Visit note: a moulder of small plastic parts that wants its first finished toy

The customer wants a remote-control humanoid toy robot, about forearm high, for children from six. It should glide, spin and shuffle its feet on hard indoor floors, talk, react to sound and show green lit eyes. Children pose the head and arms by hand, and a pose has to stay. He plans 50,000 a year.

**Size and mass.** It stands, arms down, in a carton 330 mm high, 210 wide and 120 deep inside. Limit: 750 g.

**Movement.** Gliding speed 0.15 to 0.25 m/s; faster toys came back broken from falls. The head turns at least 40° each way, and the arms swing forward and up by at least 120°.

**Abuse.** A push or pull of 25 N at a hand or a sole must break nothing.

**Power.** The rating label will read 3.7 V, 2.9 W. Play lasts 90 minutes, and a recharge takes no more than 3 hours through the micro-USB lead that he already packs (plug body 11 x 7 mm). An adult must be able to change the cell with a tool, and the cover's fasteners must stay with the cover. EN 71-1 and EN IEC 62115 apply.

**Control.** His Bluetooth handset exists already, and a phone should work too. Neither is part of this job.

**Look.** Pale pink with crimson and dark grey areas. The colours must not rub off. He has no paint line and no two-colour moulding machines.

**Making it.** Final assembly is by hand, at benches with electric screwdrivers. He has no welding equipment.

**Cost.** He needs a factory cost of about 16 euros, without tooling. He said plainly that he would rather lose a trick than go over it.

# The design

**Legs that shuffle without leg motors**

The price decides the first question. A real walk needs at least a hip and a knee drive in each leg, and the body would have to shift about 40 mm sideways over each foot, because the feet stand 40 mm from the middle. With the gliding drives that makes six to pay for instead of two, and four more bare motors of 17 g would take my 650 g estimate to 718 g before any gears or brackets, against a limit of 750 g. I use two motors, one in each boot, driving wheels. Both forward is a glide, opposite directions a spin, and pulses in turn make the shuffle.

For the shuffle the legs must swing freely. A stiff leg turning 12° at the hip would tilt its sole by 12° and lift one end of a 61 mm wheelbase by 13 mm. So each leg is a parallelogram: a 27 mm thigh and an equally long link 18 mm behind it keep the shin and sole upright. Each foot moves 27 x sin 12° = 5.6 mm either way. A small acetal rocker on the pelvis joins the thighs, so that one goes back as the other goes forward.

Now 25 N at the sole. Pushed fore and aft, it acts 97 mm below the knee, and the link takes 25 x 97 / 18 = 135 N. Its eye has (7.2 - 3.1) x 2.5 = 10.3 mm² beside the pin, so 13 MPa; even tripled at the hole's edge, that stays under acetal's yield stress of about 65. The link's 3 mm upper pin is worse off: it stands out 5.35 mm from the torso's wall to the link's middle, and sees 135 x 5.35 / 2.65 = 272 MPa. Pushed sideways, it makes 25 x 124 = 3,100 N mm at the hip. If the hip shaft took that alone, a 5 mm pin would see 253 MPa and a 4 mm pin 493 MPa, too much for plain unhardened steel. The shaft is a 5 x 80 mm pin through the pelvis and into both thighs.

**What fits in a boot**

The motor is a 130 type, 20.1 x 15.1 mm and 25 long. Lengthwise it would need a worm or crown gear. Across the boot, spur gears do everything, and the boot is about 63 mm wide inside at the motor's height.

I count on 9,000 rpm under load. With 24 mm tyres, two stages of 10:38 give 14.4:1 and 0.78 m/s, three times the limit. A third stage of 10:36 makes it 52:1: 173 rpm, or 0.22 m/s. The motor's 0.9 mN m becomes 0.9 x 52 x 0.73 = 34 mN m at the axle. Rolling drag of about 5% of 6.4 N needs only 2 mN m per boot. So light a load lets the motor run up toward its free 13,000 rpm, or 0.31 m/s, and the bridges must pulse it down to 9,000. The tyres, which carry 33/61 of the weight, slip at about 0.54 x 3.2 N x 0.7 x 12 mm = 15 mN m. The wheels therefore spin before the motor stalls, and a 0.5 A limit in each bridge caps the torque at 40 mN m.

The gears are moulded acetal of module 0.5. At 40 mN m the last mesh carries 40 / 9 = 4.4 N. The two middle gears run on 2 mm steel pins in a two-part ABS case, with a wheel on each side. The ten-tooth pinions have shifted profiles against undercut, and the large gears the opposite shift, so the centres stay at a quarter of the tooth sum plus 0.05 mm. An acetal roller carries the heel. A skid under the toe hangs 1.8 mm above the floor and catches a forward tip.

**Colours without paint**

With no paint and no two-colour moulding, every colour is its own piece: crimson chest plate, forearms, shins and boot panels, pink shells, dark shoulders, wrists and ankles. Painting masks would have saved tools, but the customer can't do it.

At 50,000 a year, injection moulding suits all of these. Shells are ABS, 1.6 mm thick on most limbs, 1.8 on the shins and 2 on head, torso and boots. Most parts that slide or flex are acetal; the detent wheel is nylon. I split the figure front and back. A left and right split would run a seam through face and chest. Splitting front from back also lets most screws go in from behind, and shafts and journals can be laid in the open front half. Shells that differ left and right need mirrored moulds, so I make the arm link, shoulder dome, wrist, hand plate and shin covers fit both sides.

**Poses that stay**

An arm weighs about 28 g with its centre some 40 mm out, which is 11 mN m at the shoulder. The jerks of the shuffle come on top. A friction ring could creep round under them, while a notch pulls the arm back. So the shoulder has a wheel with twelve notches and an acetal strip that clicks into it, for an estimated 50 mN m. It swings from 45° back to 135° up.

Elbows, wrists and neck carry less or turn about a line where weight matters less. The sideways spread carries about as much with the arm held level, so its hold is the least certain. In all of these, O-rings of 1.5 mm cord give friction. At the elbow the ring sits in a gap of (4.9 - 2.6) / 2 = 1.15 mm, a squeeze of 23%, which swallows moulding scatter that a plastic-on-plastic fit would not. Each of these joints also ends on solid stops, so a child's pull doesn't go through the rings.

**Power, sound and wires**

90 minutes at 2.9 W is 4.35 Wh. A 3.7 V, 1,200 mAh pouch cell holds 4.44 Wh. It measures 34 x 51.5 x 6 mm and lies in the back, under a door with two tongues and two necked screws that can't leave it. The board stands in the chest, with the USB socket and power switch at its lower edge in the crotch. The plug's pocket is 11.4 x 7.6 mm. Chest and back are then full, so the 28 mm speaker goes behind slots in the back of the head. Fourteen green LEDs shine through a light guide and a mask behind a smoked visor. A microphone listens through a slot in the chest, and an ESP32-C3 module on the board brings Bluetooth.

Seven wires pass the hollow neck. Its bore is 11.8 mm, and the 8 mm wide plug goes through it. Two wires run to each motor, through hip, thigh and ankle. The arms have none. The sockets on each board all differ, so plugs can't be swapped.

Assembly starts with the drives, which are screwed to the soles. Boots and legs follow, then both legs go on the pelvis to make one unit. The torso front gets button and chest plate from outside, then lies face down and takes board, legs, arms and head. The back closes it with four screws, and the cell and its door come last. For service, the same four screws open the torso, once the cell is out, because two of them lie under it.

**Against the note**

- Carton: met. It stands 300 mm high, 190 wide and 106 deep, or 117 deep in mid-shuffle.
- Mass: 650 g by estimate, under 750 g; to be tested on the first set.
- Speed: 0.22 m/s if the bridges hold the motors to 9,000 rpm; to be tested.
- Head 45° each way and arms up to 135°, with the last notch at 120°: met. Holding a pose: to be tested.
- 25 N at hand or sole: not met on paper yet, then to be tested. Pushed back at its stop, a straight arm bends its 8 x 4 mm link about 60 mm above the hand's middle: 25 x 60 / 21.3 = 70 MPa, over acetal's yield, so that link must be thicker. The leg link has margin; hip shaft and upper link pins need a named steel that yields well above 272 MPa. The plastic stops and bearings are unproven and must be worked out.
- 3.7 V: met. 2.9 W and 90 minutes: to be tested. At a steady 2.9 W the cell would have only 2% in hand, and an aged cell would fall short. So the controller's program must limit the average draw in play to 0.8 x 4.44 / 1.5 = 2.37 W, and speak more quietly or pause more in the shuffle where it would otherwise go over. The model doesn't have this limit yet. It would keep a fifth of a new cell in hand; one worn to 80% has nothing to spare and is due for a change.
- Recharge: 1.2 Ah at 0.5 A is 2.4 hours plus the taper; under 3 hours is to be tested.
- Cell change and captive fasteners: met, as 2.3 mm threads can't slip back through the door's 1.9 mm holes. USB plug and green eyes: to be tested on fitted boards, as the socket and the LEDs aren't drawn.
- Spin, shuffle, speech, hearing, and Bluetooth with his handset: to be tested.
- EN 71-1 and EN IEC 62115: to be tested.
- Colours, without paint or two-colour moulding: met, and coloured right through, so they can't rub off. Screws, press fits and a little solvent cement replace welding. The press fits need a hand press; I have to ask whether he has one.
- 16 euros: not costed. Two motors, unpowered legs and parts shared between sides serve it. A costed parts list must come before the tools; if it goes over, a trick has to go.

I accept some weak spots. There are 76 screws; at 5 s each they take over six minutes. The gear case hangs only 0.9 mm above the floor between the wheels, so this is a toy for hard floors, not carpet. Nothing measures the wheels' motion, so moves are timed and will drift. The leg linkage has neither spring nor friction, and its pin play lets the torso rock by an estimated 1.4°. Whether the pulses give a convincing shuffle is the first thing to try.

design.py (build123d, millimetres) builds the pieces and their assembly, and ends with product, the parts list, where each made piece names the folder of its shop programs. Its other words: bodies: what moves as one, the first standing still; joins: how the copies of a body hold; joints: a tree, each at 0 in the pose drawn; stops: copies that meet at the end of a range; loops: pins that close a linkage; couples: gears, screws, belts and cables; followers: pushed along until they touch; rolls: how it runs on the floor; cables: drawn only; order: each copy with the way it comes from, and how far; show: about six seconds of the product at work; along: threaded on before the wire is fixed; bends: pressed aside as the other moves; yearly: how many are made in a year; spec: the ratings, loads, sizes and flows of such a product; drives: what moves each axis. Part 1 of 4:

FILE: design.py
"""Head, torso, arms and legs are drawn face-on: x to the right, y up, z toward the front, seam on z = 0.
Boots are drawn as they stand, and the drives with z along the axle. Handed pieces are the robot's left ones."""
import math
from collections import namedtuple
from functools import cache

from build123d import *


# A rounded half body: its outline at the seam, its depth (negative: behind the seam), how full it is
# (2 round, 4 boxy), its flat crown (x, y, half width, half height) and raised pads (corners, depth, edge radius).
Form = namedtuple("Form", "rim depth full crown pads", defaults=[()])


def behind(form, depth=None):
    """The same form on the other side of the seam."""
    return form._replace(depth=-(depth or form.depth))


def both(half):
    """A symmetric outline from its right half."""
    return half + [(-x, *rest) for x, *rest in reversed(half) if x]


def rect(x0, x1, y0, y1, r=0):
    return [(x0, y0, r), (x1, y0, r), (x1, y1, r), (x0, y1, r)]


def polar(r, angle, origin=(0, 0)):
    return origin[0] + r * math.cos(math.radians(angle)), origin[1] + r * math.sin(math.radians(angle))


def lean(height, angle):
    return abs(height) * math.tan(math.radians(angle))


# ---- Skeleton
HIP_Z, THIGH, LEG_X = 124, 27, 40
KNEE_Z = HIP_Z - THIGH
SHOULDER_X, SHOULDER_Z, SHOULDER_TILT = 45, 177, 11.5
ARM_ANGLE, UPPER_ARM, FOREARM = 30, 37, 28.6
NECK_Z, EAR_Z = 190, 241
HIP_SWING, NECK_TURN, SPREAD, ELBOW_BEND, WRIST_TURN = 12, 45, 60, 80, 90
SWING_BACK, SWING_UP = 45, 135

# ---- Moulding and fastening
WALL, BIG_WALL = 1.6, 2
DRAFT, RIB_DRAFT, SHUT_OFF = 1.5, 0.6, 3.5  # the last where the halves of a mould shut on each other
LIP, PLAY, SLIP = 1.4, 0.2, 0.15  # seam lip, running play, slip fit between mouldings
PIVOT_PLAY, LEAD, BITE = 0.1, 0.3, 0.05  # play on a steel pin, lead-in chamfer, what a crush rib gives
GATE_ROOM = 0.4  # more play where a gate leaves its vestige
DOWEL_D, DOWEL_L = 1.6, 2  # the pegs that clock a pair of shells
CORD, GRIP, GLAND, GLAND_W = 1.5, 0.1, 2.6, 1.8  # O-rings give the joints their friction: journal and gland over the ring's bore
SCREW_D, SCREW_HOLE, PILOT_D, PILOT_DEPTH = 2.3, 2.5, 1.8, 7.4  # tapping screws 2.3 x 8
BOSS_D, TUBE_D, WELL_D, FLOOR, NEST = 2 * SCREW_D, 7.2, 4.8, 1.6, 1.2
WASHER_D, WASHER_HOLE, WASHER_T = 9, 3.2, 0.8  # ISO 7093 M3
KEY_W, KEY_T = 8, 1.4  # the rib that keeps a cover from turning in the seam
SEAM_W, SEAM_DEPTH = 0.8, 0.45  # panel lines
BOARD_T = 1.6

# ---- Motor, as its data sheet has it
DC_MOTOR_D = 20.1  # can diameter
DC_MOTOR_FLATS = [15.1]  # thickness over the can's flats; none if it is round
DC_MOTOR_BODY = 25  # length of the can and its end cap
DC_MOTOR_CAP = 5  # length of the end cap
DC_MOTOR_TABS = 3  # length of the terminals behind it
DC_MOTOR_SHAFT = 2  # shaft diameter, round
DC_MOTOR_SHAFT_L = 9  # shaft's end from the front
DC_MOTOR_BOSS = 6.1  # boss round the shaft, diameter
DC_MOTOR_BOSS_H = 1.6  # boss height
DC_MOTOR_SCREWS = []  # threads in the front from the middle, along x; none if it is clamped
DC_MOTOR_THREAD = 0  # their thread
DC_MOTOR_VENTS = []  # cooling windows in the can, height; none if closed

# ---- Loudspeaker, as its data sheet has it
SPEAKER_D = 28  # outside diameter
SPEAKER_H = 5  # depth over all
SPEAKER_RIM = 2  # width of the gasket on the rim
SPEAKER_RIM_H = 0.6  # gasket thickness
SPEAKER_TRAY = 2.6  # basket depth, rim to floor
SPEAKER_FLOOR = 22  # diameter of the basket's floor
SPEAKER_CUP = 13.5  # magnet cup diameter
SPEAKER_VENT = 2.2  # vents in the floor

# ---- Microphone, as its data sheet has it
ELECTRET_MIC_D = 6  # diameter of the can
ELECTRET_MIC_H = 2.7  # height of the can, without terminals and cloth (0.2)
ELECTRET_MIC_FELT = 4.4  # diameter of the dust cloth
ELECTRET_MIC_PORT = 0.8  # sound hole under the cloth
ELECTRET_MIC_PITCH = 2.2  # between the terminals
ELECTRET_MIC_PAD = 1.3  # solder pad
ELECTRET_MIC_PAD_T = 0.2  # how far the solder stands out behind
ELECTRET_MIC_PIN_D = 0.4  # pin diameter (a capsule without pins: within the solder)
ELECTRET_MIC_PIN_L = 0.2  # how far the pins stand out behind (without pins: the solder's height)


# ---- Head, about the line between the ears
HEAD_RIM = both([(0, 58.3), (12, 58.1), (22, 57), (29, 54.2), (33.4, 49.6), (36.3, 44.6), (40.4, 40.8), (44.3, 35.5), (47.5, 28), (50.3, 15),
                 (51, 0), (49.3, -16), (45.3, -28), (41, -35.5), (33.3, -43), (26, -47.2), (18, -49.9), (9, -50.7), (0, -50.7)])
HEAD_FRONT = Form(HEAD_RIM, 44, 2.4, (0, 4.5, 19, 26))
HEAD_BACK = Form(HEAD_RIM, -43, 2.4, (0, 3, 17, 17))
HEAD_POSTS = [(s * x, y, 0) for x, y in ((40, 29), (25, -41.7)) for s in (1, -1)]
WELL_LEDGES = [(-20.4, 30), (-20.4, 150), (-15.4, -62), (-15.4, -118)]  # where each screw well opens to the side, and which way
HEAD_LIP_ENDS = (-33.4, 32.2)  # the seam's lip stops below and above the ears
EAR_X, EAR_TILT = 44.3, 3
EAR_PROFILE = [(32, 0), (31.8, 1), (23.5, 2.6, 9), (15.5, 9.3, 6), (0, 9.3)]
EAR_ROOM = [(27.5, -1), (27.5, 0.2), (22.8, 1.1, 10), (14.9, 7.7, 4.4), (0, 7.7)]
EAR_SLOTS, EAR_SLOT_PITCH, EAR_SLOT = 6, 2.8, (15, 20, 1.1)
EAR_CAP_FLATS, EAR_CAP_H, EAR_CAP_BEVEL = 27.5, 5.4, (3.4, 2.8)
VISOR_RIM = both([(0, -41), (27.5, -41, 16), (35, -22, 40), (37.7, 26, 120), (36.4, 46, 30), (30, 68)])[1:]
VISOR_PROUD, VISOR_T, MASK_T = 0.8, 1.8, 1.5
VISOR_FRAME = rect(-25.6, 25.6, -31, 38.4, 12)
VISOR_LUGS, LUG_Z, LUG_W = [(40.2, 16, 0), (-40.2, 16, 180), (0, -43.3, 270)], 20, 6  # x, y, the way out
VISOR_FOOT, MASK_FOOT, LUG_GAP = 5.7, 8.1, 0.35  # from the screw inward; beside each leg
MASK_LAND = both([(10, 32.3), (15.5, 31.2), (19.5, 29.6), (24, 28.9), (27, 29.4), (31.5, 32.4), (33, 26)])  # x, z: it blunts the mask's lower edge
EYE_X, EYE_Y, DOT_PITCH, DOT_D = 15, 4.5, 3.5, 2.6
EYE_DOTS = [(s * (EYE_X + i * DOT_PITCH), EYE_Y + j * DOT_PITCH) for s in (1, -1)
            for i, j in ((0, 1.5), (1, 0.5), (1, -0.5), (0, -1.5), (-1, -0.5), (-1, 0.5), (2, 1.5))]
EYE_BOARD, EYE_BOARD_Z, EYE_POSTS = rect(-27, 27, -17, 19, 3), 35, [(0, EYE_Y + 8), (0, EYE_Y - 8)]
GUIDE_Z, GUIDE_T, BAFFLE_D = 39.4, 1.4, 5.6
SPEAKER_LIP, SPEAKER_Y = SPEAKER_RIM_H + 0.5, HEAD_BACK.crown[1]
SPEAKER_Z = HEAD_BACK.depth + BIG_WALL + 1
CLAMP_X, CLAMP_H = 19.5, 7
GRILLE, GRILLE_PITCH, GRILLE_W = (12, 18, 22, 22, 18, 12), 3.6, 1.8  # lengths of the slots
NECK_D, NECK_BORE, NECK_FLANGE, NECK_FLANGE_T, NECK_SEAT, NECK_BEARING = 16, 12, 22.4, 2.8, 3.8, 5.7
NECK_KEY, NECK_LUG_H, NECK_RIB = 2, 2.1, 13.2  # half width of its keys and stop lugs, height of the lugs, half width of its seats
CHIN_RIBS, CHIN_Y, CHIN_T = [(6.4, 11.6), (12.6, 0.3)], -41.3, 1.6  # x and lowest z of the ribs that carry the neck's load to the screw posts

# ---- Torso, about the middle of the hip axis
TORSO_TOP = NECK_Z - HIP_Z
NECK_RING_Y = TORSO_TOP - 1.3
TORSO_RIM = both([(0, TORSO_TOP), (9, TORSO_TOP), (17, 65.8), (22.3, 63.7), (27.3, 56.5), (31.6, 48), (32.9, 40), (32, 32), (30.2, 26), (28.3, 20.5),
                  (27.7, 15.5), (26.2, 10), (22.4, 3), (16.8, -3), (14.2, -6.6), (12, -9.1), (7, -9.8), (0, -9.8)])
TORSO_FRONT = Form(TORSO_RIM, 26, 3.1, (0, 27, 9, 19))
TORSO_BACK = behind(TORSO_FRONT, 24)._replace(pads=[(rect(-15.4, 15.4, -6.6, 8, 4), 24.2, 2)])  # the rump covers the pelvis
TORSO_POSTS = [(s * x, y, 0) for x, y in ((14.6, 55.4), (23.6, 27)) for s in (1, -1)]
SOCKET = [(0, -9.2), (10.6, -9.5, 0.6), (12.4, -12), (15.4, -14.4, 4), (16.6, -19, 8), (16.6, -24), (0, -24)]  # radius, place on the shoulder's axis
SOCKET_ROOM = [(0, -12.2), (10.2, -12.5), (13.6, -15.5, 2), (14.6, -19.3, 6), (14.6, -25), (0, -25)]
CHEST_SEAM, CHEST_SEAM_Z = [(9.9, 66), (9.9, 51.5), (7.5, 48.8), (7.5, 44)], 14.2  # it runs out on a ledge at that height
CHEST_SLOT, CHEST_DOT = (47.7, 9.2, 1.6), (28.4, 45.6, 3.4, 6.6, 22)  # y, length, width; x, y, width, height, lean
LAMP_X, LAMP_BAR_Z, LAMP_BAR_W = 17.2, (12.8, 14.6), 3  # a bar leads the light of an LED on the board to each chest window
PLATE_RIM = both([(19, 44.8, 8), (24.6, 18.8, 1.2), (26.4, 18.8, 1), (27.8, 21.2), (36, 15), (36, -16)])
PLATE_T, PLATE_START, PLATE_VENT, PLATE_NICK = 1.4, 0.3, [(23.7, 18.6), (21.4, 12.6)], [(0, -13), (0, -9.2)]
HIP_LAND = [(-7.3, -1), (-6.7, 6), (-5.6, 12), (-3.8, 14.8), (-2, 14.8), (-2, -1)]  # y, z: it blunts the plate's inner edge beside each hip
PLATE_POSTS = [(s * 12, 26, 19.5) for s in (1, -1)]
BUTTON_Y, BUTTON_W, BUTTON_H, BUTTON_Z, BUTTON_TOP = -1.2, 26, 13.4, 16.5, 29.5
BUTTON_PLAY, TACT_TRAVEL, BUTTON_ROOM = 0.3, 0.25, 0.8  # before it meets the switch, the switch's own stroke, and down to the torso
BUTTON_TRAVEL = BUTTON_PLAY + TACT_TRAVEL
BUTTON_LAND = [(-12, 18.2), (-8.1, 18.2), (-5.2, 20.2), (-1, 23.4), (-1, 30), (-12, 30)]  # y, z: it blunts the chest plate's edge under the button
BUTTON_SLOTS, BUTTON_TAB_X = (-4.3, -1.45, 1.45, 4.3), 6.5
BUTTON_CATCH, BUTTON_END_RIB = 1.3, 3  # how far its ribs stand proud, and the width of those at its ends
HIP_BEARING, HIP_D, HIP_FLANGE, HIP_COLLAR = (12.6, 14.4), 9.2, 12.4, 11.6
HIP_SHAFT, HIP_SHAFT_L, HIP_END, HIP_RIB = 5, 80, 9, (35.4, 38)  # each thigh bears on the steel shaft from its inner end to its wall, and in this rib
HIP_ROOM = (15, 18.7, 12)  # half depth, height and corner of the opening for the thigh
HIP_KEEL, HIP_WIRES = (9.4, 2.4), (4.8, 7.2, 0.7)  # top and half width of the keel that limits the swing; floor, roof and half width of the wires' way in it
LINK_Z, LINK_PIN, LINK_EYE = -18, 3, 7.2  # the leg link lies behind hip and knee
LINK_PIN_L, LINK_PIN_HEAD, LINK_FLOAT = (16, 10), (5, 1), 0.15  # upper and lower pin; their heads; under the upper head
PELVIS_HALF, PELVIS_HUB, PELVIS_ARM, PELVIS_WEB, PELVIS_FLANGE = 8.7, 9, (7, 12.1), 3, 2.4  # half width, hub, diameter and reach of the links' hub, thicknesses
PELVIS_POSTS, PELVIS_FOOT, PELVIS_SEAT = [(s * 5.2, 10.5) for s in (1, -1)], 7.8, 6.4  # its screws, the foot's height, the shoulder that the board lies on
ROCKER_Y, ROCKER_ARM, ROCKER_BALL, ROCKER_HUB, ROCKER_T, ROCKER_SWING = 15.5, 10.6, 3.6, 8.4, 4, 19
LEVER_PRONG, LEVER_TOP = 3, 18.2  # the fork on each thigh that takes a ball of the rocker
DETENT_R, DETENT_TEETH, DETENT_DEPTH, DETENT_A = 7.5, 12, 0.6, (-12.6, -25.5)
STRIP_L, STRIP_T, STRIP_A, STRIP_SEAT = 31, 1.5, (-20, -25.4), 13.5
STRIP_GAP, STRIP_PRESS, STRIP_NOSE = 0.3, 0.6, 1.5  # play takes 0.35 of the press; the rest holds the arm with about 50 mN m
STRIP_RAMP = (4.5, 2.6)  # length and rise of the ramp that bends a strip into its seat as the torso closes
STUB_D, STUB_SQUARE = 10, 6.6
SWING_LUG, SWING_LUG_W, DETENT_FLANGE = [(6, 0.5), (10, 0.5), (12.7, 3), (12.7, 6.9), (6, 6.9)], 4.4, (20.2, 2)  # the stop lug's radius and height, its width; the flange
SWING_STOP = rect(-19.3, -15.3, 8, 19)  # the blocks that it meets, above and below the axis
CELL, CELL_Y, FOAM_T = (34, 51.5, 6), 32.8, 4  # 603450 pouch cell, with 2 free at its board's end; the foam is squeezed by a quarter
CELL_PAD, CELL_PAD_Y = (30, 18, 3), 31  # width, length, corner
BAY = rect(-18, 18, 5.5, 60.5, 2)
BAY_FLOOR, BAY_RIM, BAY_FILLET, DOOR_H = -19, -25.6, WALL / 2, 4
DOOR_POSTS = [(s * 22.4, 47.5, BAY_RIM) for s in (1, -1)]
CAPTIVE_L, CAPTIVE_NECK, CAPTIVE_HOLE = 10, (1.6, 5), 1.9  # the door's screws: length, diameter and length of the neck, the door's hole that keeps them
DOOR_TONGUES, DOOR_TONGUE_Y, DOOR_HOOD, DOOR_TILT = (3.2, 9.2), 1.7, rect(-11.5, 11.5, 0, 3.75, 0.8), 14  # two tongues hook under a hood on the rump
TROUGH, TROUGH_FLOOR, LEAD_WINDOW = rect(-8, 8, 10, 59.5, 1.5), -13.6, rect(-6, 6, 10.6, 17, 1)  # under the cell, for its plug and the lead to the board
CELL_SOCKET_Y, CELL_SOCKET_BACK = 27, 4
MAIN_BOARD = both([(19, 52, 2), (19, 22, 1), (12, 22, 1), (12, 1, 1), (10, -2, 1), (10, -6.3, 0.5)])
MAIN_BOARD_Z, MAIN_POSTS = 10, [(s * 15.8, 40.5) for s in (1, -1)]
PORT, PORT_Z, PORT_WALL = rect(-12.4, 12.4, -14, -5), 12.4, (-9.6, -7.15)  # the chest plate's opening in the crotch, and the torso's flat wall in it
USB_X, USB_Z, USB_HOLE, USB_POCKET, USB_FACE = -4.6, 8.75, (7.6, 2.8), (11.4, 7.6), -8.2  # for a micro-USB B plug: shell 6.9 x 1.9, body 11 x 7
SWITCH_AT, SWITCH_BODY, SWITCH_NUB, SWITCH_TRAVEL = (5.3, -3.75), (6.7, 2.6, 1.4), (1.3, 1.55, 0.8), 1.5  # slide switch PCM12
KNOB_W, KNOB_Y, KNOB_Z, SLIDER_L, SLIDER_Y, SLIDER_Z = 3, -10.5, 6.5, 7.8, (-7, -5.6), (3.6, 9.85)  # the slider that works it
MIC_Z, MIC_BOOT, MIC_SEAT = 22.6, 7.6, 1

# ---- Arm: x across it and outward, y up along it; each link about the joint that carries it
DOME_R, DOME_WALL = 13.5, 1.7
CAP_FRONT = Form([(0, 15.7), (5.2, 14.7), (8.6, 11), (9.9, 5), (10, -2), (9.8, -8), (8.3, -12), (5.2, -14.3), (0, -14.9), (-5, -14.1),
                  (-10.5, -9.5), (-13.5, 0), (-10.8, 9), (-5.5, 14)], 13.8, 2.3, (1.3, 0, 1.2, 2), [(rect(1, 12.6, -8.6, 8.6, 2.2), 6.5, 1.8)])
CAP_BACK, CAP_RIB_T, CAP_PEG = behind(CAP_FRONT), 1.2, (3, 12.4)
CAP_EDGE = [(-8, 18), (-2.4, 4, 18), (-2.4, -5, 14), (-8.5, -17)]  # where the pink cap ends on the dark dome
SPREAD_X, ARM_LINK_T, ARM_LINK_W, FORK_T, SPREAD_RING = 1.3, 4, 9.2, 2, 4.5
SPREAD_GLAND = (7, 2)  # diameter and depth: its ring is squeezed by a quarter
ARM_SEAM, ARM_POST_Y = ARM_LINK_T / 2, -24  # the seam lies on the link's front face
UPPER_FRONT = Form([(1, -17.4), (7, -17.7), (10.9, -20.5), (12.3, -28), (13, -37), (12.6, -41.5), (9.5, -43), (0, -43), (-9.5, -43), (-12.6, -41.2),
                    (-13, -36), (-10.9, -27), (-8.7, -20.5), (-5, -17.7)], 8, 2.8, (0.5, -28, 4, 5))
UPPER_COLLAR, UPPER_STEP = [(14, -16), (9, -18.4), (7, -19.8), (3.5, -21), (-1.6, -21.3), (-6, -22.6), (-9.6, -25), (-14, -28), (-14, -14), (14, -14)], 0.55  # above this crease its front steps back
UPPER_BACK, UPPER_PEGS = behind(UPPER_FRONT, 13), [(10.4, -32.4), (-10.5, -32.6)]
KNUCKLE_X = (-8.6, 8)
ELBOW_RING, ELBOW_SEAT, ELBOW_L, ELBOW_STEP = 2.5, 4.9, 3, 1.7  # the pivots, stepped for their rings
CHEEK = [(3.4, 0), (4.5, 1), (5.4, 2.8), (5.8, 6)]  # radius, and distance from the knuckle's side
ELBOW_GAP, ELBOW_LEAN = 7.15, 12  # the face that stops the bend; it leaves the fork open round the knuckle
FORE_FRONT = Form([(0, 6), (4.4, 5.9), (7.1, 4.6), (7.9, 1.6), (7.95, -2), (8.7, -4.6), (11.2, -5.9), (14.6, -6.6), (16.9, -9.3), (17.5, -15), (16.3, -22), (13, -25.4),
                   (8, -26), (2, -26), (-4, -26), (-9.6, -25.4), (-12.7, -22), (-13.6, -13.5), (-12.2, -8.4), (-9.6, -5), (-8.55, -2), (-8.5, 1.6), (-7.7, 4.6), (-4.8, 5.9)],
                  10.5, 2.1, (1.8, -17, 9, 2.5))
FORE_BACK = behind(FORE_FRONT, 14)._replace(pads=[(rect(-7.2, 6.6, -9, 3.08, 2.2), 13, 0.5)])  # its heel stops the stretch on the upper arm's wall
WRIST_X, WRIST_D, WRIST_T = 2, 18, 2.4
WRIST_PEG, WRIST_HEAD, WRIST_SEAT, WRIST_LUG, WRIST_LUG_H = 6, 12, 5.1, 1.4, 2
TONGUE_W, TONGUE_T, TONGUE_HOLE = 7.4, 3.6, 6
FORE_POST, FORE_PEG = (WRIST_X, -14, 0), (0, 3.2)
# The hand is drawn upright, about the middle of the wrist band's lower face.
PALM_FRONT = Form([(0, -0.3), (4.3, 1.9), (8.4, 1.8), (10.9, -2.6), (12.3, -8), (12.9, -13.5), (11.4, -16.5), (7, -16.8), (3, -16.5), (0, -13.3),
                   (-4.5, -10), (-6.9, -6.6), (-5, -3.5)], 8.4, 3.2, (5, -6.5, 2.5, 3))
PALM_BACK = behind(PALM_FRONT)
PALM_POST = (*polar(TONGUE_HOLE, ARM_ANGLE - 90), -TONGUE_T / 2 - 0.05 - NEST)
KNUCKLE_GUARD = [(10.9, -14.5), (12.6, -14.5), (13.7, -19, 2), (13, -23.4, 0.8), (10.9, -23.4, 0.6)]
FINGER = [(10.2, -16.6, 1), (10.2, -21.2, 1.4), (-2.6, -25.6, 2), (-6.3, -23.6, 2), (-7.4, -12.8, 2), (-2.2, -12.6, 2), (-1.3, -18.4, 1.2), (2.6, -16.6, 2)]
FINGERS, FINGER_W, FINGER_DROP, FINGER_JOINTS = 4, 3.8, 2.1, [(5.5, -19.3), (-3.6, -21.2)]
FINGER_CORE, FINGER_GROOVE = (-5.4, -3.2, -23, -21), [(-0.8, -27.2), (7, -24.9)]  # hollow from behind
TANG, TANG_Z, TANG_PEG, TANG_PEG_D = rect(3.2, 9.2, -20, -9.9, 2), (0.4, 3.8), (6.2, -12.9), 2.8
THUMB = [(1.5, -0.6, 2.4), (-8, -3.3, 4), (-15, -7.2, 2), (-14.4, -12.2, 3), (-11.2, -15.2, 2), (-7.9, -12.4, 1.5), (-7.3, -9.7, 0.8), (1.5, -6.6, 2.4)]
THUMB_SCREW, THUMB_Z, THUMB_T, THUMB_SCREW_D, THUMB_RING = (-3, -5), 8.5, 4, 1.7, (5.2, 0.4)
THUMB_PEG, THUMB_PEG_D, THUMB_PEG_L = (-7.8, -6.5), 2.6, 3  # keeps it from turning on its screw
HAND_PLATE = [(9.2, 1.3), (10.4, 2.6, 0.5), (12.6, -0.8, 3), (15.6, -8, 3), (15.4, -11.5, 1), (14.6, -13.9), (13.1, -13.9), (12.5, -8), (11.1, -2.5)]
HAND_PLATE_Y, HAND_PLATE_W = -8.5, 6

# ---- Thigh and link, about the middle of the hip axis
THIGH_X, LINK_X = 21.3, (18.5, 21)
THIGH_FRONT = Form([(27.5, 18), (32.7, 15.9), (36.8, 11.2), (40.6, 2), (43.6, -4), (46, -12), (49, -17), (50.4, -22), (50.4, -28), (48, -33.2), (42, -35), (35, -35), (27, -35),
                    (22.6, -33), (THIGH_X, -27), (THIGH_X, -17), (THIGH_X, -6), (THIGH_X, 4), (THIGH_X, 11), (22.8, 16.2)], 12, 2.8, (32, -10, 4, 12),
                   [([(22.6, -21, 3.2), (46, -21, 3.2), (43.2, -1.6, 3.2), (22.6, -3, 3.2)], 15, 2.6),
                    (rect(27.4, 40, -20, -7.8, 3.2), 17.5, 2.4),
                    (rect(24.6, 39, -9, 3.4, 5.8), 13.6, 2.6),
                    ([(26, 12.2, 2.2), (39.4, 12.2, 2.2), (44.6, -0.6, 2.2), (31, -5, 2.2)], 7, 1.7),
                    ([(34, -3, 2.2), (47, -3.6, 2.2), (52.2, -15.6, 2.2), (38, -19, 2.2)], 6, 1.7)])
THIGH_BACK = behind(THIGH_FRONT)._replace(pads=THIGH_FRONT.pads[3:])
THIGH_POSTS = [(32, 8.2, 0), (37, -17, 0)]
THIGH_RIBS = [(x, y) for x in (23.3, 43.2) for y in (-5.6, -7, -8.4, -9.8)]
THIGH_WIRE_X, KNEE_PIN, KNEE_PIN_X = 29, 2.5, (14.6, 53.6)
LINK_BRACKET = (14.6, 25.8)  # the shin's two cheeks for the link's lower pin
LINK_PAD = (16.9, -19.5, 1)  # the face of its rib, and from where to where that runs

# ---- Shin, about the knee over the boot's middle
SHIN_FRONT = Form([(0, 4.4), (10, 4.6), (15, 3.8), (18.8, 0.6), (20.6, -4), (22.1, -14), (23.6, -24), (25, -33), (26.1, -38.3), (24.6, -41.8), (19, -43), (10, -42), (0, -41.2),
                   (-10, -42), (-20, -43), (-27, -42), (-29.3, -38.5), (-28.7, -33), (-28.6, -23), (-28.6, -13), (-28.6, -4), (-28, 0.8), (-25.6, 3.5), (-20, 4.1), (-10, 4.2)],
                  25, 3.4, (-2, -20, 10, 11))
SHIN_BACK = behind(SHIN_FRONT, 24)
SHIN_WALL, SHIN_PANEL = 1.8, [(-16, -40, 2.5), (13.4, -40, 2.5), (13.4, -30, 6.5), (-16, -30, 6.5)]
SHIN_SEAMS = [[(-28, -6), (-26.4, -3.8), (-23.4, -2)], [(19.8, -4.6), (17.6, -2.2), (14.4, -0.4)]]
KNEE_ROOM = (LINK_X[0] - PLAY - LEG_X, 50.8 - LEG_X, 19.6, 14)  # its two sides, its reach to the front and to the back
ANKLE_Y = -32
SHIN_POSTS = [(-20.6, -16, 8), (13.8, -16, 8), (0, ANKLE_Y, 12)]
GUARD_Z = 19.4
GUARD = Form([(-3, 8.2), (5, 7.9), (11, 6.9), (14.8, 3.8), (14.4, -1.5), (13.3, -9), (11.9, -17), (8.8, -21.6), (3, -22.4), (-4, -22.4), (-11, -22.2), (-16.2, -19.4),
              (-19, -12), (-21.6, -5.4), (-24, -0.2), (-22.4, 4), (-17, 6.8), (-10, 8)], 10.8, 1.6, (-4.5, -7.2, 8.5, 11.6))
GUARD_POSTS = [(-8.5, -14, 21.5), (1.5, -14, 21.5)]
COVER_PLACES, COVER_D, COVER_H = [(24.2, -29, 8.6), (-28.4, -29, 180)], 15, 4  # x, y, the way that it faces
COVER_RIM, COVER_SEAT = both([(4.5, 21, 4), (11, 0, 14), (9, -6, 2.5)]), 2.8

# ---- Boot, about the floor under the ankle; rows are z, inner and outer side, toe and heel
BOOT = [(5.6, -34.7, 33.6, -60, 46), (12.5, -34.5, 33.2, -59.5, 45.7), (19.5, -34.3, 32.4, -58, 45), (27, -34.1, 31.3, -54.5, 43.6), (33.5, -33.9, 30, -49.2, 41.4),
        (39, -33.4, 28.3, -41.6, 38.4), (43.6, -32.4, 26.4, -32.8, 34.6), (47.4, -30.6, 23.8, -23.6, 30), (50.6, -27.6, 20.6, -15.4, 25), (53.4, -22.6, 16.6, -8, 19.5)]
BOOT_WALL, BOOT_FULL, SOLE_T = 2, 3.2, 2
COLLAR_D, COLLAR_Z = 35.4, (47.4, 58)
TOWER, TOWER_TOP = rect(-9.5, 9.5, -6, 6, 2), 71.5
INSTEP, INSTEP_T = [(-16, 24.3, 6), (16, 24.3, 6), (15.6, 60), (-16, 60)], 1.3  # seen from the front
INSTEP_POSTS = [(-8, -32, 36.4), (4, -32, 36.4)]
TOE_SEAM = [(20.8, 5), (20.2, 17), (19.2, 21), (17.2, 24), (15, 25.8)]
TOE_SLOT = (18, 23, 1.6)  # z, length, width
SIDE_PANEL = [(-33, 6.4, 5), (22, 6.4, 5), (18, 39.6, 18), (-26, 39.6, 18)]  # seen from the side
SIDE_PANEL_T = (1.4, 2.3, 2.4, 2.2, 1.7, 1.2, 1.1, 1.1, 1.1, 1.1)  # at each row of the boot
SIDE_PEGS, PEG_D = [(-19, 17), (7, 17)], 3
SOLE_POSTS = [(s * x, y, z) for x, y, z in ((14, -50.5, 14), (19, 27.5, 22)) for s in (1, -1)]
SKID = rect(-5, 5, -50, -42, 2)
ROLLER_Y, ROLLER_D, ROLLER_W, ROLLER_PIN_L, ROLLER_LUG_X = 33, 16, 9, 16, 8.6

# ---- Drive, about the axle in the gear case's seam: x toward the heel, y up, z outward
CASE_X, WHEEL_Y = 13.2, -28
WHEEL_D, WHEEL_W, RIM_D, TREADS, TYRE_STRETCH = 24, 3, 19, 24, 0.6
WHEEL_HUB, WHEEL_STANDOFF, RIM_RIB = 6.4, 0.6, (1, 0.7)  # the hub bears on the case and keeps the tyre off it; width and height of the rib that holds the tyre
MODULE, PINION_TEETH, GEAR_TEETH, AXLE_TEETH, SHIFT = 0.5, 10, 38, 36, 0.3  # 52 : 1
RATIO = GEAR_TEETH ** 2 * AXLE_TEETH / PINION_TEETH ** 3
GEAR_W, GEAR_STEP, PIN_D, PIN_L, AXLE_L, AXLE_COLLAR = 2, 2.5, 2, 9, 22, (2.8, 0.8)
PINION_W, PINION_HUB, AXLE_CHAMFER, TRAIN_ANGLE, PRESS_D = 4.5, 4, 0.3, 35, PIN_D - 0.06
WHEEL_BORE = PIN_D - 0.03  # a lighter press, so that the thin ABS hub doesn't crack; the knurl carries the torque
MESH_PLAY = 0.05  # on each centre distance
SECOND_AT = polar(MODULE * (PINION_TEETH + AXLE_TEETH) / 2 + MESH_PLAY, TRAIN_ANGLE)
FIRST_AT = polar(MODULE * (PINION_TEETH + GEAR_TEETH) / 2 + MESH_PLAY, 0, SECOND_AT)
MOTOR_AT = polar(MODULE * (PINION_TEETH + GEAR_TEETH) / 2 + MESH_PLAY, 0, FIRST_AT)
CASE_ROOM, CASE_WALL, CASE_DRAFT = 3.8, 1.4, 0.8  # half the width inside; the draft inside
CASE_FILLET, CUP_FILLET = CASE_WALL / 2, 0.5  # inside corners; the smaller one clears the motor's end cap
FIRST_Z, WHEEL_X = 0.3 - CASE_ROOM, CASE_ROOM + CASE_WALL + PLAY
PINION_Z, AXLE_GEAR_Z = FIRST_Z - 0.1, FIRST_Z + 2 * GEAR_STEP
GEAR_PINS = [(FIRST_AT, -5.8), (SECOND_AT, -4.1)]  # each stands on the floor of its hole
CASE_LOBES = [((0, 0), 9.8), (SECOND_AT, 10.3), (FIRST_AT, 10.3), (MOTOR_AT, 10.8)]
CASE_SCREWS = [(-3.2, 16.4), (MOTOR_AT[0] + 7.8, MOTOR_AT[1] + 12)]
CASE_POST_D, CASE_POST_L, CASE_WEB = 6.8, 8.4, [(-4.6, 16), (-4.6, 8), (4, 8), (4, 14.4)]  # the screws' posts, and the web that holds the first one clear of the tyre
CASE_EARS, EAR_Y = [-14.6, MOTOR_AT[0] + 15.5], 0.4
MOTOR_Z, MOTOR_RIB, MOTOR_RIB_Y = -6.5, 0.3, 3.5  # its front face; the crush ribs that centre it

# ---- Bought electrics
TACT_W, TACT_H, TACT_BODY = 6, 5, 3.5
PH_PITCH, SOCKET_W, SOCKET_H, PLUG_H = 2, 5, 6.6, 7  # JST PH
SH_PITCH, SH_W, SH_H, SH_MATED = 1, 2.9, 4.25, 6.3  # JST SH
# x, y, ways, pitch; no two sockets of a board are alike, so that plugs can't be swapped
MAIN_SOCKETS = {"neck": (0, 47, 7, SH_PITCH), "cell": (-5.5, 36.5, 3, PH_PITCH), "microphone": (7.5, 37.5, 2, SH_PITCH), "left motor": (9, 26, 2, PH_PITCH), "right motor": (-8, 26, 4, PH_PITCH)}
EYE_SOCKETS = {"eye": (0, -12.5, 7, SH_PITCH), "speaker": (0, 3.3, 2, PH_PITCH)}


# ======== Features that many pieces share

def inset(points, by, mitre=False):
    """The points of a closed outline, moved inward."""
    ring = [Vector(p[0], p[1]) for p in points]
    turn = math.copysign(1, sum(a.cross(b).Z for a, b in zip(ring, ring[1:] + ring[:1])))
    moved = []
    for a, p, b in zip(ring[-1:] + ring, ring, ring[1:] + ring[:1]):
        n1, n2 = (Vector(0, 0, turn).cross(e.normalized()) for e in (p - a, b - p))
        way = (n1 + n2) / (1 + n1.dot(n2)) if mitre else (n1 * (b - p).length + n2 * (p - a).length).normalized()
        moved.append(p + way * by)
    return moved


def smooth(points, z, like):
    """A closed curve through the points, paced like another outline."""
    steps = [0]
    for a, b in zip(like, like[1:] + like[:1]):
        steps.append(steps[-1] + math.dist(a[:2], b[:2]))
    return Wire([Edge.make_spline([Vector(p.X, p.Y, z) for p in points], periodic=True, parameters=steps)])


def cornered(corners, z=0, shrink=0):
    """A closed outline of straights through corners (x, y) or (x, y, radius)."""
    ring = [p + Vector(0, 0, z) for p in inset(corners, shrink, mitre=True)]
    turn = sum(a.cross(b).Z for a, b in zip(ring, ring[1:] + ring[:1]))
    bends = []
    for a, p, b, corner in zip(ring[-1:] + ring, ring, ring[1:] + ring[:1], corners):
        if len(corner) < 3 or not corner[2]:
            bends.append([p])
            continue
        u, v = (a - p).normalized(), (b - p).normalized()
        r = max(corner[2] + shrink * math.copysign(1, u.cross(v).Z * turn), 0.15)
        half = math.acos(u.dot(v)) / 2
        bends.append([p + u * (r / math.tan(half)), p + (u + v).normalized() * (r / math.sin(half) - r), p + v * (r / math.tan(half))])
    edges = []
    for bend, following in zip(bends, bends[1:] + bends[:1]):
        edges += [Edge.make_three_point_arc(*bend)] if len(bend) > 1 else []
        edges.append(Edge.make_line(bend[-1], following[0]))
    return Wire(edges)


def prism(corners, z0, z1, draft=RIB_DRAFT, shrink=0):
    """The outline at z0, drawn to z1; it narrows by the draft, or widens if that is negative."""
    if not draft:
        return Solid.extrude(Face(cornered(corners, z0, shrink)), (0, 0, z1 - z0))
    return Solid.make_loft([cornered(corners, z0, shrink), cornered(corners, z1, shrink + lean(z1 - z0, draft))], ruled=True)


def rib(corners, z, side, length=50):
    """A rib that ends at z and thickens toward the wall on that side."""
    return prism(corners, z, z + side * length, -RIB_DRAFT)


def notch(corners, depth, shrink=0):
    """A cut from the seam to that depth."""
    return prism(corners, -math.copysign(2, depth), depth, shrink=shrink - lean(2, RIB_DRAFT))


def both_ways(corners, depth, shrink=0):
    """A prism that is widest in the seam and drafted to both sides."""
    far = shrink + lean(depth, RIB_DRAFT)
    return Solid.make_loft([cornered(corners, -depth, far), cornered(corners, 0, shrink), cornered(corners, depth, far)], ruled=True)


def turned(profile, at=(0, 0, 0), way=(0, 0, 1)):
    """A profile of (radius, height), revolved about the axis through at."""
    solid = Solid.revolve(Plane.XZ * Face(cornered(profile)), 360, Axis.Z)
    return Plane(at, z_dir=way) * Rot(0, 0, 37) * solid


def rod(d, start, end, at=(0, 0, 0), way=(0, 0, 1), draft=0):
    return turned([(0, start), (d / 2, start), (d / 2 - lean(end - start, draft), end), (0, end)], at, way)


def bore(d, start, end, at=(0, 0, 0), way=(0, 0, 1), through=False, lead=LEAD):
    """A hole with a lead-in at its start, and at its end too if it runs through."""
    inward = math.copysign(1, end - start)
    mouth = lambda z, s: [(0, z - s * 0.1), (d / 2 + lead + 0.1, z - s * 0.1), (d / 2, z + s * lead)]
    return turned([*mouth(start, inward), *(mouth(end, -inward)[::-1] if through else [(d / 2, end), (0, end)])], at, way)


def beyond(z, side):
    """All that lies on that side of the height z."""
    return prism(rect(-200, 200, -200, 200), z, z + side * 200, 0)


def side_of(form):
    return 1 if form.depth > 0 else -1


def pillow(form, wall=0, draft=DRAFT):
    """The form's smooth body, that far under its skin; it starts 1 beyond the seam."""
    side, (cx, cy, a, b) = side_of(form), form.crown
    wide, high = (max(abs(p[k] - c) for p in form.rim) for k, c in enumerate((cx, cy)))
    ways = [((p[0] - cx) / wide, (p[1] - cy) / high) for p in form.rim]
    crown = [Vector(cx, cy) + Vector(a * u, b * v) / (abs(u) ** 3 + abs(v) ** 3) ** (1 / 3) for u, v in ways]
    run = (wide - a + high - b) / 2
    fine = [(1 - math.cos(t) ** (2 / form.full), math.sin(t) ** (2 / form.full)) for t in (math.pi / 4 * (1 - math.cos(math.pi * k / 400)) for k in range(401))]
    along = [0]
    for p, q in zip(fine, fine[1:]):
        along.append(along[-1] + math.hypot((q[0] - p[0]) * run, (q[1] - p[1]) * form.depth))
    sections = []
    for k in range(11):
        inward, up = fine[min(range(401), key=lambda i: abs(along[i] - along[-1] * k / 10))]
        height = up * (abs(form.depth) + 1 - wall)
        rim = inset(form.rim, wall + lean(up * form.depth, draft))
        sections.append(smooth([p + (q - p) * inward for p, q in zip(rim, crown)], side * (height - 1), form.rim))
    return Solid.make_loft(sections)


def block(corners, z0, z1, edge, shrink=0):
    """A drafted pad whose far edge is rounded."""
    solid = prism(corners, z0, z1, DRAFT, shrink)
    top = solid.faces().sort_by(Axis.Z)[-1 if z1 > z0 else 0]
    return solid.fillet(edge, top.edges()) if edge > 0.25 else solid


def edges_at(part, z):
    """The edges that lie level at that height."""
    return part.edges().filter_by(lambda edge: all(abs((edge @ t).Z - z) < 1e-4 for t in (0, 0.5, 1)))


def bodies(form, wall=0):
    """The form with its pads, that far under the skin."""
    side = side_of(form)
    return [pillow(form, wall), *(block(corners, -side * 1.5, side * (depth - wall), edge - wall, wall) for corners, depth, edge in form.pads)]


def half_shell(form, wall=WALL):
    skin = bodies(form)
    whole = skin[0].fuse(*skin[1:]) if form.pads else skin[0]
    return whole.cut(beyond(0, -side_of(form))).cut(*bodies(form, wall))


def layer(form, outer, inner, start):
    """What lies between two depths under the form's skin, from the height start on."""
    return pillow(form, outer).cut(beyond(start, -1)).cut(pillow(form, inner))


def within(form, features, wall=WALL):
    """Ribs and bosses, ended inside the form's wall."""
    outside = beyond(-0.5 * side_of(form), side_of(form)).cut(*bodies(form, wall / 2))
    return [solid for feature in features for solid in Compound([feature]).cut(outside).solids()]


def band(rim, outer, inner, z0, z1):
    """A ring that follows the seam, for its lip or the groove that takes it."""
    face = Face(smooth(inset(rim, outer), z0, rim), [smooth(inset(rim, inner), z0, rim)])
    return Solid.extrude(face, (0, 0, z1 - z0))


def seam_lip(rim):
    return band(rim, BIG_WALL / 2 + 0.03, BIG_WALL - 0.03, 0, LIP)


def seam_groove(rim):
    return band(rim, BIG_WALL / 2 - 0.05, BIG_WALL + 0.3, -1, LIP + PLAY)


def stroke(path, width):
    """The outline of a narrow line along the path."""
    points = [Vector(*p) for p in path]
    normals = [Vector(0, 0, 1).cross((q - p).normalized()) for p, q in zip(points, points[1:])]
    ways = [(a + b) / (1 + a.dot(b)) * (width / 2) for a, b in zip(normals[:1] + normals, normals + normals[-1:])]
    return [(p.X, p.Y) for p in [p + w for p, w in zip(points, ways)] + [p - w for p, w in zip(points, ways)][::-1]]


def engraved(marks, floor):
    """What the marks take out of a skin, down to the body floor."""
    return [solid for mark in marks for solid in Compound([mark]).cut(floor).solids()]


def boss(x, y, z, side=1, length=50):
    r = BOSS_D / 2
    return turned([(0, 0), (r - 0.3, 0), (r, 0.3), (r + lean(length, RIB_DRAFT), length), (0, length)], (x, y, z), (0, 0, side))


def boss_seat(length):
    """The hole that slips that far over a boss."""
    return BOSS_D + 2 * lean(length, RIB_DRAFT) + SLIP


def pilot(x, y, z, side=1, depth=PILOT_DEPTH, d=PILOT_D):
    r, taper = d / 2, lean(depth / 2, RIB_DRAFT)
    return turned([(0, -0.1), (r + 0.25, -0.1), (r + taper, 0.3), (r - taper, depth), (0, depth)], (x, y, z), (0, 0, side))


def tube(x, y, z, side=-1, nest=NEST, length=60):
    """The sleeve round a screw well; the boss of the other piece nests in its end."""
    return rod(TUBE_D, -nest, length, (x, y, z), (0, 0, side), -RIB_DRAFT)


def well(x, y, z, side=-1, nest=NEST, length=60):
    r, hole = WELL_D / 2, SCREW_HOLE / 2
    mouth = [(0, -nest - 0.1), (BOSS_D / 2 + 0.25, -nest - 0.1), (BOSS_D / 2 + 0.1, 0), (hole, 0)] if nest else [(0, -0.1), (hole, -0.1)]
    return turned([*mouth, (hole, FLOOR), (r, FLOOR), (r + lean(length, RIB_DRAFT), length), (0, length)], (x, y, z), (0, 0, side))


def peg(x, y, z=0, d=DOWEL_D, length=DOWEL_L):
    """It stands on the face at z and points to the back."""
    return turned([(0, -length), (d / 2 - LEAD, -length), (d / 2, LEAD - length), (d / 2, 0.4), (0, 0.4)], (x, y, z))


def peg_hole(x, y, z=0, d=DOWEL_D, depth=DOWEL_L + 0.4):
    return bore(d + PIVOT_PLAY, 0, -depth, (x, y, z), lead=0.2)


def peg_post(x, y, side, z=0, d=DOWEL_D + 2.2):
    return rod(d, 0, 20, (x, y, z), (0, 0, side), -RIB_DRAFT)


def key_hole(place, z0, z1):
    """The hole for a cover's screw boss and its key."""
    return [place * rod(BOSS_D + 0.3, z0, z1), place * prism(rect(-KEY_T / 2, KEY_T / 2, -KEY_W / 2, KEY_W / 2), z0, z1, 0, -0.15)]


def on_seam(x, y, angle):
    """A place in the seam whose z points outward at that angle and whose y runs along the seam."""
    return Pos(x, y) * Rot(0, 0, angle) * Rot(0, 90, 0)


def other_hand(piece, about=Plane.YZ):
    with BuildPart() as mirrored:
        add(piece)
        mirror(about=about, mode=Mode.REPLACE)
    return mirrored.part


# ======== Head

def ear_place(s):
    return on_seam(s * EAR_X, 0, 90 - s * (90 + EAR_TILT))


def ear_flats(side, wall=0):
    """What lies outside the two flats that carry the ears."""
    slant = lean(60, EAR_TILT)
    return [prism([(s * (EAR_X - slant), -60), (s * 70, -60), (s * 70, 60), (s * (EAR_X + slant), 60)], -side * 3, side * 60, -RIB_DRAFT, 0.03 - wall) for s in (1, -1)]


def visor_window(gap=0):
    return prism(VISOR_RIM, -2, 55, 1, gap)


def head_openings():
    neck = NECK_Z - EAR_Z
    return [rod(NECK_D + PLAY, neck - 2, neck + 8, way=(0, 1, 0)),
            prism(rect(-NECK_FLANGE / 2, NECK_FLANGE / 2, neck - 2, neck + 8), -NECK_KEY - 0.1, NECK_KEY + 0.1, 0, -0.1),
            *(hole for s in (1, -1) for hole in key_hole(ear_place(s), -BIG_WALL - 1, 1))]


def ear_span(shrink=0):
    """Beside the ears the seam has no lip."""
    return prism(rect(-60, 60, *HEAD_LIP_ENDS), -2, 3, 0, shrink)


def well_mouths():
    """They open each screw well to the side, where the skin would run out in a feather edge."""
    return [Pos(x, y) * Rot(0, 0, angle) * prism(rect(0, 8, -WELL_D / 2, WELL_D / 2), z, HEAD_BACK.depth, -RIB_DRAFT, -0.1) for (x, y, _), (z, angle) in zip(HEAD_POSTS, WELL_LEDGES)]


def head_half(form, features):
    side, neck = side_of(form), NECK_Z - EAR_Z
    seat = rib(rect(-NECK_RIB, NECK_RIB, neck - 2, neck + NECK_SEAT), 0, side)
    ties = [rib(stroke([(x + math.copysign(1.4, x), y), (x * 1.3, y * (1.3 if y < 0 else 1))], 1.2), 0, side) for x, y, _ in HEAD_POSTS]
    with BuildPart() as half:
        add(pillow(form))
        add([beyond(0, -side), *ear_flats(side)], mode=Mode.SUBTRACT)
        add(pillow(form, BIG_WALL).cut(*ear_flats(side, BIG_WALL)), mode=Mode.SUBTRACT)
        add([solid.cut(*ear_flats(side, BIG_WALL / 2)) for solid in within(form, [seat, *ties, *features], BIG_WALL)])
    return half.part


def make_head_front():
    lugs = [boss(x, y, LUG_Z) for x, y, _ in VISOR_LUGS] + [lug_place(lug) * rib(rect(0.8, 8, -1.9, 1.9), LUG_Z, 1) for lug in VISOR_LUGS[:2]]
    chin = [rib(rect(s * x - CHIN_T / 2, s * x + CHIN_T / 2, -54, CHIN_Y - 0.4), z, 1) for x, z in CHIN_RIBS for s in (1, -1)]
    chin += [rib(rect(-13, 13, CHIN_Y - CHIN_T, CHIN_Y), LUG_Z + 0.3, 1), *(rib(rect(s * 12.2, s * 23.6, CHIN_Y - CHIN_T - 0.1, CHIN_Y - 0.15), 0.6, 1) for s in (1, -1))]
    with BuildPart() as shell:
        add(head_half(HEAD_FRONT, [boss(*post) for post in HEAD_POSTS] + lugs + chin))
        add(seam_groove(HEAD_RIM).cut(ear_span()), mode=Mode.SUBTRACT)
        add([visor_window(), *head_openings()], mode=Mode.SUBTRACT)
        add([pilot(*post) for post in HEAD_POSTS] + [pilot(x, y, LUG_Z) for x, y, _ in VISOR_LUGS], mode=Mode.SUBTRACT)
    return shell.part

def make_head_back():
    clamp_z = SPEAKER_Z + SPEAKER_LIP + CLAMP_H - FLOOR
    r = SPEAKER_D / 2
    seat = turned([(r - 2, -2), (r + 1.4, -2), (r + 1.4, 1.8), (r + 0.3, 1.8), (r + 0.15, 0), (r - 2, 0)], (0, SPEAKER_Y, SPEAKER_Z))
    posts = [(s * CLAMP_X, SPEAKER_Y, clamp_z, -1) for s in (1, -1)]
    with BuildPart() as shell:
        add(head_half(HEAD_BACK, [tube(*post, nest=0) for post in HEAD_POSTS] + [boss(*post) for post in posts]))
        add([seat, *seam_lip(HEAD_RIM).cut(ear_span(-PLAY), *(tube(*post, nest=2) for post in HEAD_POSTS), prism(rect(-NECK_RIB - 1, NECK_RIB + 1, -60, -40), -1, 3, 0)).solids()])
        add(head_openings(), mode=Mode.SUBTRACT)
        add([well(*post, nest=0) for post in HEAD_POSTS] + well_mouths() + [pilot(*post, depth=7) for post in posts], mode=Mode.SUBTRACT)
        with BuildSketch(Plane.XY.offset(SPEAKER_Z)):  # the speaker's grille
            for k, length in enumerate(GRILLE):
                with Locations((0, SPEAKER_Y + (k - (len(GRILLE) - 1) / 2) * GRILLE_PITCH)):
                    SlotOverall(length, GRILLE_W)
        extrude(amount=-5, mode=Mode.SUBTRACT)
    return shell.part


def lug_place(lug):
    return Pos(lug[0], lug[1]) * Rot(0, 0, lug[2])


def lug_feet(reach, z0, z1):
    foot = [(-reach, -LUG_W / 2), (2.5, -LUG_W / 2, 2.4), (2.5, LUG_W / 2, 2.4), (-reach, LUG_W / 2)]
    return [lug_place(lug) * prism(foot, z0, z1, 0, 0.1) for lug in VISOR_LUGS]


def lug_legs(inner, outer, grow, z):
    """A leg at each lug from the height z forward, or the room for one; its flanks and its outer side lean as a shut-off must."""
    def section(high):
        spread = lean(high - z, SHUT_OFF)
        half = LUG_W / 2 + grow + math.copysign(lean(high - LUG_Z, SHUT_OFF), high - LUG_Z)
        return cornered(rect(inner - lean(high - z, RIB_DRAFT), outer + spread, -half, half), high)
    return [lug_place(lug) * Solid.make_loft([section(z), section(HEAD_FRONT.depth + 2)], ruled=True) for lug in VISOR_LUGS]


def make_visor():
    foot_z = LUG_Z - FLOOR
    legs = lug_legs(-6, 0, 0.05, foot_z + 0.5)
    frame = prism(VISOR_FRAME, 30, 50, 0).cut(prism(VISOR_FRAME, 29, 51, 0, 1))
    dimple = prism([(-6.4, 60), (-3.6, 54.2), (3.6, 54.2), (6.4, 60)], 23, 50, -RIB_DRAFT)
    with BuildPart() as visor:
        add(layer(HEAD_FRONT, -VISOR_PROUD, VISOR_T - VISOR_PROUD, 0.1))
        add(within(HEAD_FRONT, legs, 0))
        add(visor_window(0.15), mode=Mode.INTERSECT)
        add(lug_feet(VISOR_FOOT, foot_z, LUG_Z))
        add([rod(SCREW_HOLE, foot_z - 1, LUG_Z + 1, (x, y, 0)) for x, y, _ in VISOR_LUGS], mode=Mode.SUBTRACT)
        add(engraved([frame, dimple], pillow(HEAD_FRONT, 0.45 - VISOR_PROUD)), mode=Mode.SUBTRACT)
    return visor.part


def mask_gaps():
    """Room for the visor's legs."""
    return lug_legs(-6.5, 3, LUG_GAP, LUG_Z - FLOOR)


def mask_land():
    return Plane.XZ * prism(MASK_LAND, 25, 45, 0)


def make_eye_mask():
    outer, foot_z = VISOR_T - VISOR_PROUD + 0.1, LUG_Z - 2 * FLOOR
    legs = lug_legs(-8.3, -6, LUG_GAP, foot_z + 0.5)
    with BuildPart() as mask:
        add(layer(HEAD_FRONT, outer, outer + MASK_T, LIP + PLAY))
        add(visor_window(0.15), mode=Mode.INTERSECT)
        add(mask_land(), mode=Mode.SUBTRACT)
        add(within(HEAD_FRONT, legs + [boss(x, y, EYE_BOARD_Z) for x, y in EYE_POSTS], 2 * outer + MASK_T))
        add(lug_feet(MASK_FOOT, foot_z, foot_z + FLOOR))
        add([*mask_gaps(), rib(rect(-20, 20, HEAD_RIM[0][1] - outer - GATE_ROOM - PLAY / 2, 60), 0, 1, 20)], mode=Mode.SUBTRACT)  # and a flat for the gate
        add([rod(SCREW_HOLE, foot_z - 1, LUG_Z, (x, y, 0)) for x, y, _ in VISOR_LUGS], mode=Mode.SUBTRACT)
        add([pilot(x, y, EYE_BOARD_Z, depth=6.9) for x, y in EYE_POSTS], mode=Mode.SUBTRACT)
        with Locations(*[(x, y, HEAD_FRONT.depth) for x, y in EYE_DOTS]):
            Cylinder(DOT_D / 2 + 0.05, 10, mode=Mode.SUBTRACT)
    return mask.part


def make_light_guide():
    """One pipe for each dot, from its LED through the mask."""
    mask_z = HEAD_FRONT.depth - (VISOR_T - VISOR_PROUD + 0.1) - MASK_T
    with BuildPart() as guide:
        with BuildSketch(Plane.XY.offset(GUIDE_Z)):
            with Locations((0, EYE_Y)):
                RectangleRounded(50, 15, 2)
                RectangleRounded(10, 25, 4)
        extrude(amount=GUIDE_T)
        add([rod(DOT_D - 0.1, GUIDE_Z + 1, mask_z + MASK_T - 0.2, (x, y, 0), draft=1) for x, y in EYE_DOTS])
        add([rod(DOT_D - 0.2, GUIDE_Z, EYE_BOARD_Z + 1.5, (x, y, 0), draft=1) for x, y in EYE_DOTS])
        add([rod(TUBE_D, mask_z, EYE_BOARD_Z, (x, y, 0), draft=RIB_DRAFT) for x, y in EYE_POSTS])
        add([rod(BOSS_D + 0.3, EYE_BOARD_Z, mask_z, (x, y, 0), draft=-RIB_DRAFT) for x, y in EYE_POSTS], mode=Mode.SUBTRACT)
    return guide.part


def make_eye_baffle():
    """A black tube round each LED of one eye and the foot of its pipe; about the eye's middle."""
    half, dots = (GUIDE_Z - EYE_BOARD_Z) / 2, [(x - EYE_X, y - EYE_Y, 0) for x, y in EYE_DOTS if x > 0]
    r = BAFFLE_D / 2
    with BuildPart() as baffle:
        add([turned([(0, -half), (r - 0.05, -half), (r, 0), (r - 0.05, half), (0, half)], dot) for dot in dots])
        add([bore(DOT_D, -half, half, dot, through=True, lead=0.15) for dot in dots], mode=Mode.SUBTRACT)
    return baffle.part


def bare_board(outline, holes):
    with BuildPart() as board:
        add(prism(outline, 0, BOARD_T, 0))
        add([rod(d, -1, BOARD_T + 1, (x, y, 0)) for x, y, d in holes], mode=Mode.SUBTRACT)
    return board.part


def eye_board_holes():
    return [(x, y, SCREW_HOLE) for x, y in EYE_POSTS]


def make_eye_board():
    return bare_board(EYE_BOARD, eye_board_holes())


def make_ear_surround():
    inner, outer, wide = EAR_SLOT
    rows = [(k - (EAR_SLOTS - 1) / 2) * EAR_SLOT_PITCH for k in range(EAR_SLOTS)]
    slots = [prism(rect(s * math.sqrt(inner ** 2 - y ** 2), s * math.sqrt(outer ** 2 - y ** 2), y - wide / 2, y + wide / 2), 0, 12, 0) for s in (1, -1) for y in rows]
    with BuildPart() as surround:
        add(turned([(0, 0), *EAR_PROFILE]))
        add(engraved(slots, turned([(0, 0), *EAR_PROFILE], (0, 0, -0.6))), mode=Mode.SUBTRACT)
        add([turned([(0, -1), *EAR_ROOM]), *key_hole(Pos(0, 0, 0), 7, 11)], mode=Mode.SUBTRACT)
    return surround.part


def make_ear_cap():
    base, (bevel, rise) = EAR_PROFILE[-1][1], EAR_CAP_BEVEL
    top, tip = base + EAR_CAP_H, -BIG_WALL - 0.05
    octagon = lambda corner: [(*polar(EAR_CAP_FLATS / 2 / math.cos(math.pi / 8), 22.5 + 45 * k), corner) for k in range(8)]
    knee, roof = top - rise - 0.7, top - WALL
    with BuildPart() as cap:
        add(Solid.make_loft([cornered(octagon(2), z, shrink) for z, shrink in ((base, 0), (top - rise, 0.1), (top, bevel))], ruled=True))
        add(Solid.make_loft([cornered(octagon(6), z, shrink) for z, shrink in ((base, WALL), (knee, WALL + 0.1), (roof, bevel + 0.4))], ruled=True), mode=Mode.SUBTRACT)
        add([boss(0, 0, tip, 1, top - 1 - tip), prism(rect(-KEY_T / 2, KEY_T / 2, -KEY_W / 2, KEY_W / 2), tip, top - 1, -0.5, 0.05)])
        fillet(edges_at(cap, knee) + edges_at(cap, roof), WALL / 2)
        add(pilot(0, 0, tip, depth=10), mode=Mode.SUBTRACT)
    return cap.part


def make_speaker_clamp():
    r = SPEAKER_D / 2
    with BuildPart() as clamp:
        add(rod(SPEAKER_D - 0.2, 0, CLAMP_H, draft=-RIB_DRAFT))
        with BuildSketch(Plane.XY.offset(CLAMP_H)):
            SlotCenterToCenter(2 * CLAMP_X, 7)
            with Locations((CLAMP_X, 0), (-CLAMP_X, 0)):
                Circle(SCREW_HOLE / 2, mode=Mode.SUBTRACT)
        extrude(amount=-FLOOR)
        add(rod(2 * (r - WALL), 0, CLAMP_H, draft=-RIB_DRAFT), mode=Mode.SUBTRACT)
    return clamp.part


def neck_bore():
    return rod(NECK_BORE - PLAY, -NECK_BEARING - NECK_FLANGE_T - 1, 30, way=(0, 1, 0), draft=-RIB_DRAFT)


def make_neck_post():
    """Along y, from the torso's top: a journal below, a keyed seat above, the wires' way through the middle."""
    r, f, low, high = NECK_D / 2 + GRIP / 2, NECK_FLANGE / 2, -NECK_BEARING - 0.1, NECK_SEAT + 0.1
    with BuildPart() as post:
        add(rod(2 * r, low - NECK_FLANGE_T, high + NECK_FLANGE_T, way=(0, 1, 0)))
        for y0, y1 in ((low - NECK_FLANGE_T, low), (high, high + NECK_FLANGE_T)):
            add(rod(2 * f, y0, y1, way=(0, 1, 0)) & both_ways(rect(-2 * f, 2 * f, y0, y1), f + 1))
        for y0, y1 in ((low - 1, low + NECK_LUG_H), (0.4, high + 0.5)):  # two stop lugs, two keys
            add(prism(rect(0.3 - f, f - 0.3, y0, y1), -NECK_KEY, NECK_KEY, 0))
        add(neck_bore(), mode=Mode.SUBTRACT)
    return post.part


# ======== Torso

def shoulder_place(s):
    """On the swing axis of the left (1) or right (-1) shoulder: x points outward, y up."""
    return Rot(0, 90 - 90 * s, 0) * Pos(SHOULDER_X, SHOULDER_Z - HIP_Z) * Rot(0, 0, SHOULDER_TILT)


def sockets(profile, grow=0, side=1):
    """The two shoulder sockets, for the front (1) or back (-1) half."""
    socket = turned([(r and r + grow, a + grow, *rest) for r, a, *rest in profile], way=(1, 0, 0))
    return [shoulder_place(s) * Rot(90 + 90 * s * side, 0, 0) * socket for s in (1, -1)]


def hip_rooms(side):
    depth, height, corner = HIP_ROOM
    profile = [(-depth, -20), (depth, -20), (depth, height, corner), (-depth, height, corner)]
    return [(Plane.ZY * prism(profile, -s * 10, -s * 45, 0)) & notch(rect(s * HIP_BEARING[1], s * 30.5, -25, 25), side * 20) for s in (1, -1)]


def keel_way():
    """What a thigh's keel sweeps in the torso's bulkhead, seen along the hip axis."""
    top, half = HIP_KEEL
    flank = [Vector(half + 0.02, y).rotate(Axis.Z, -HIP_SWING) for y in (3, top + 1.1)]
    return both([*((p.X, p.Y) for p in flank), (0, flank[1].Y + 0.3)])
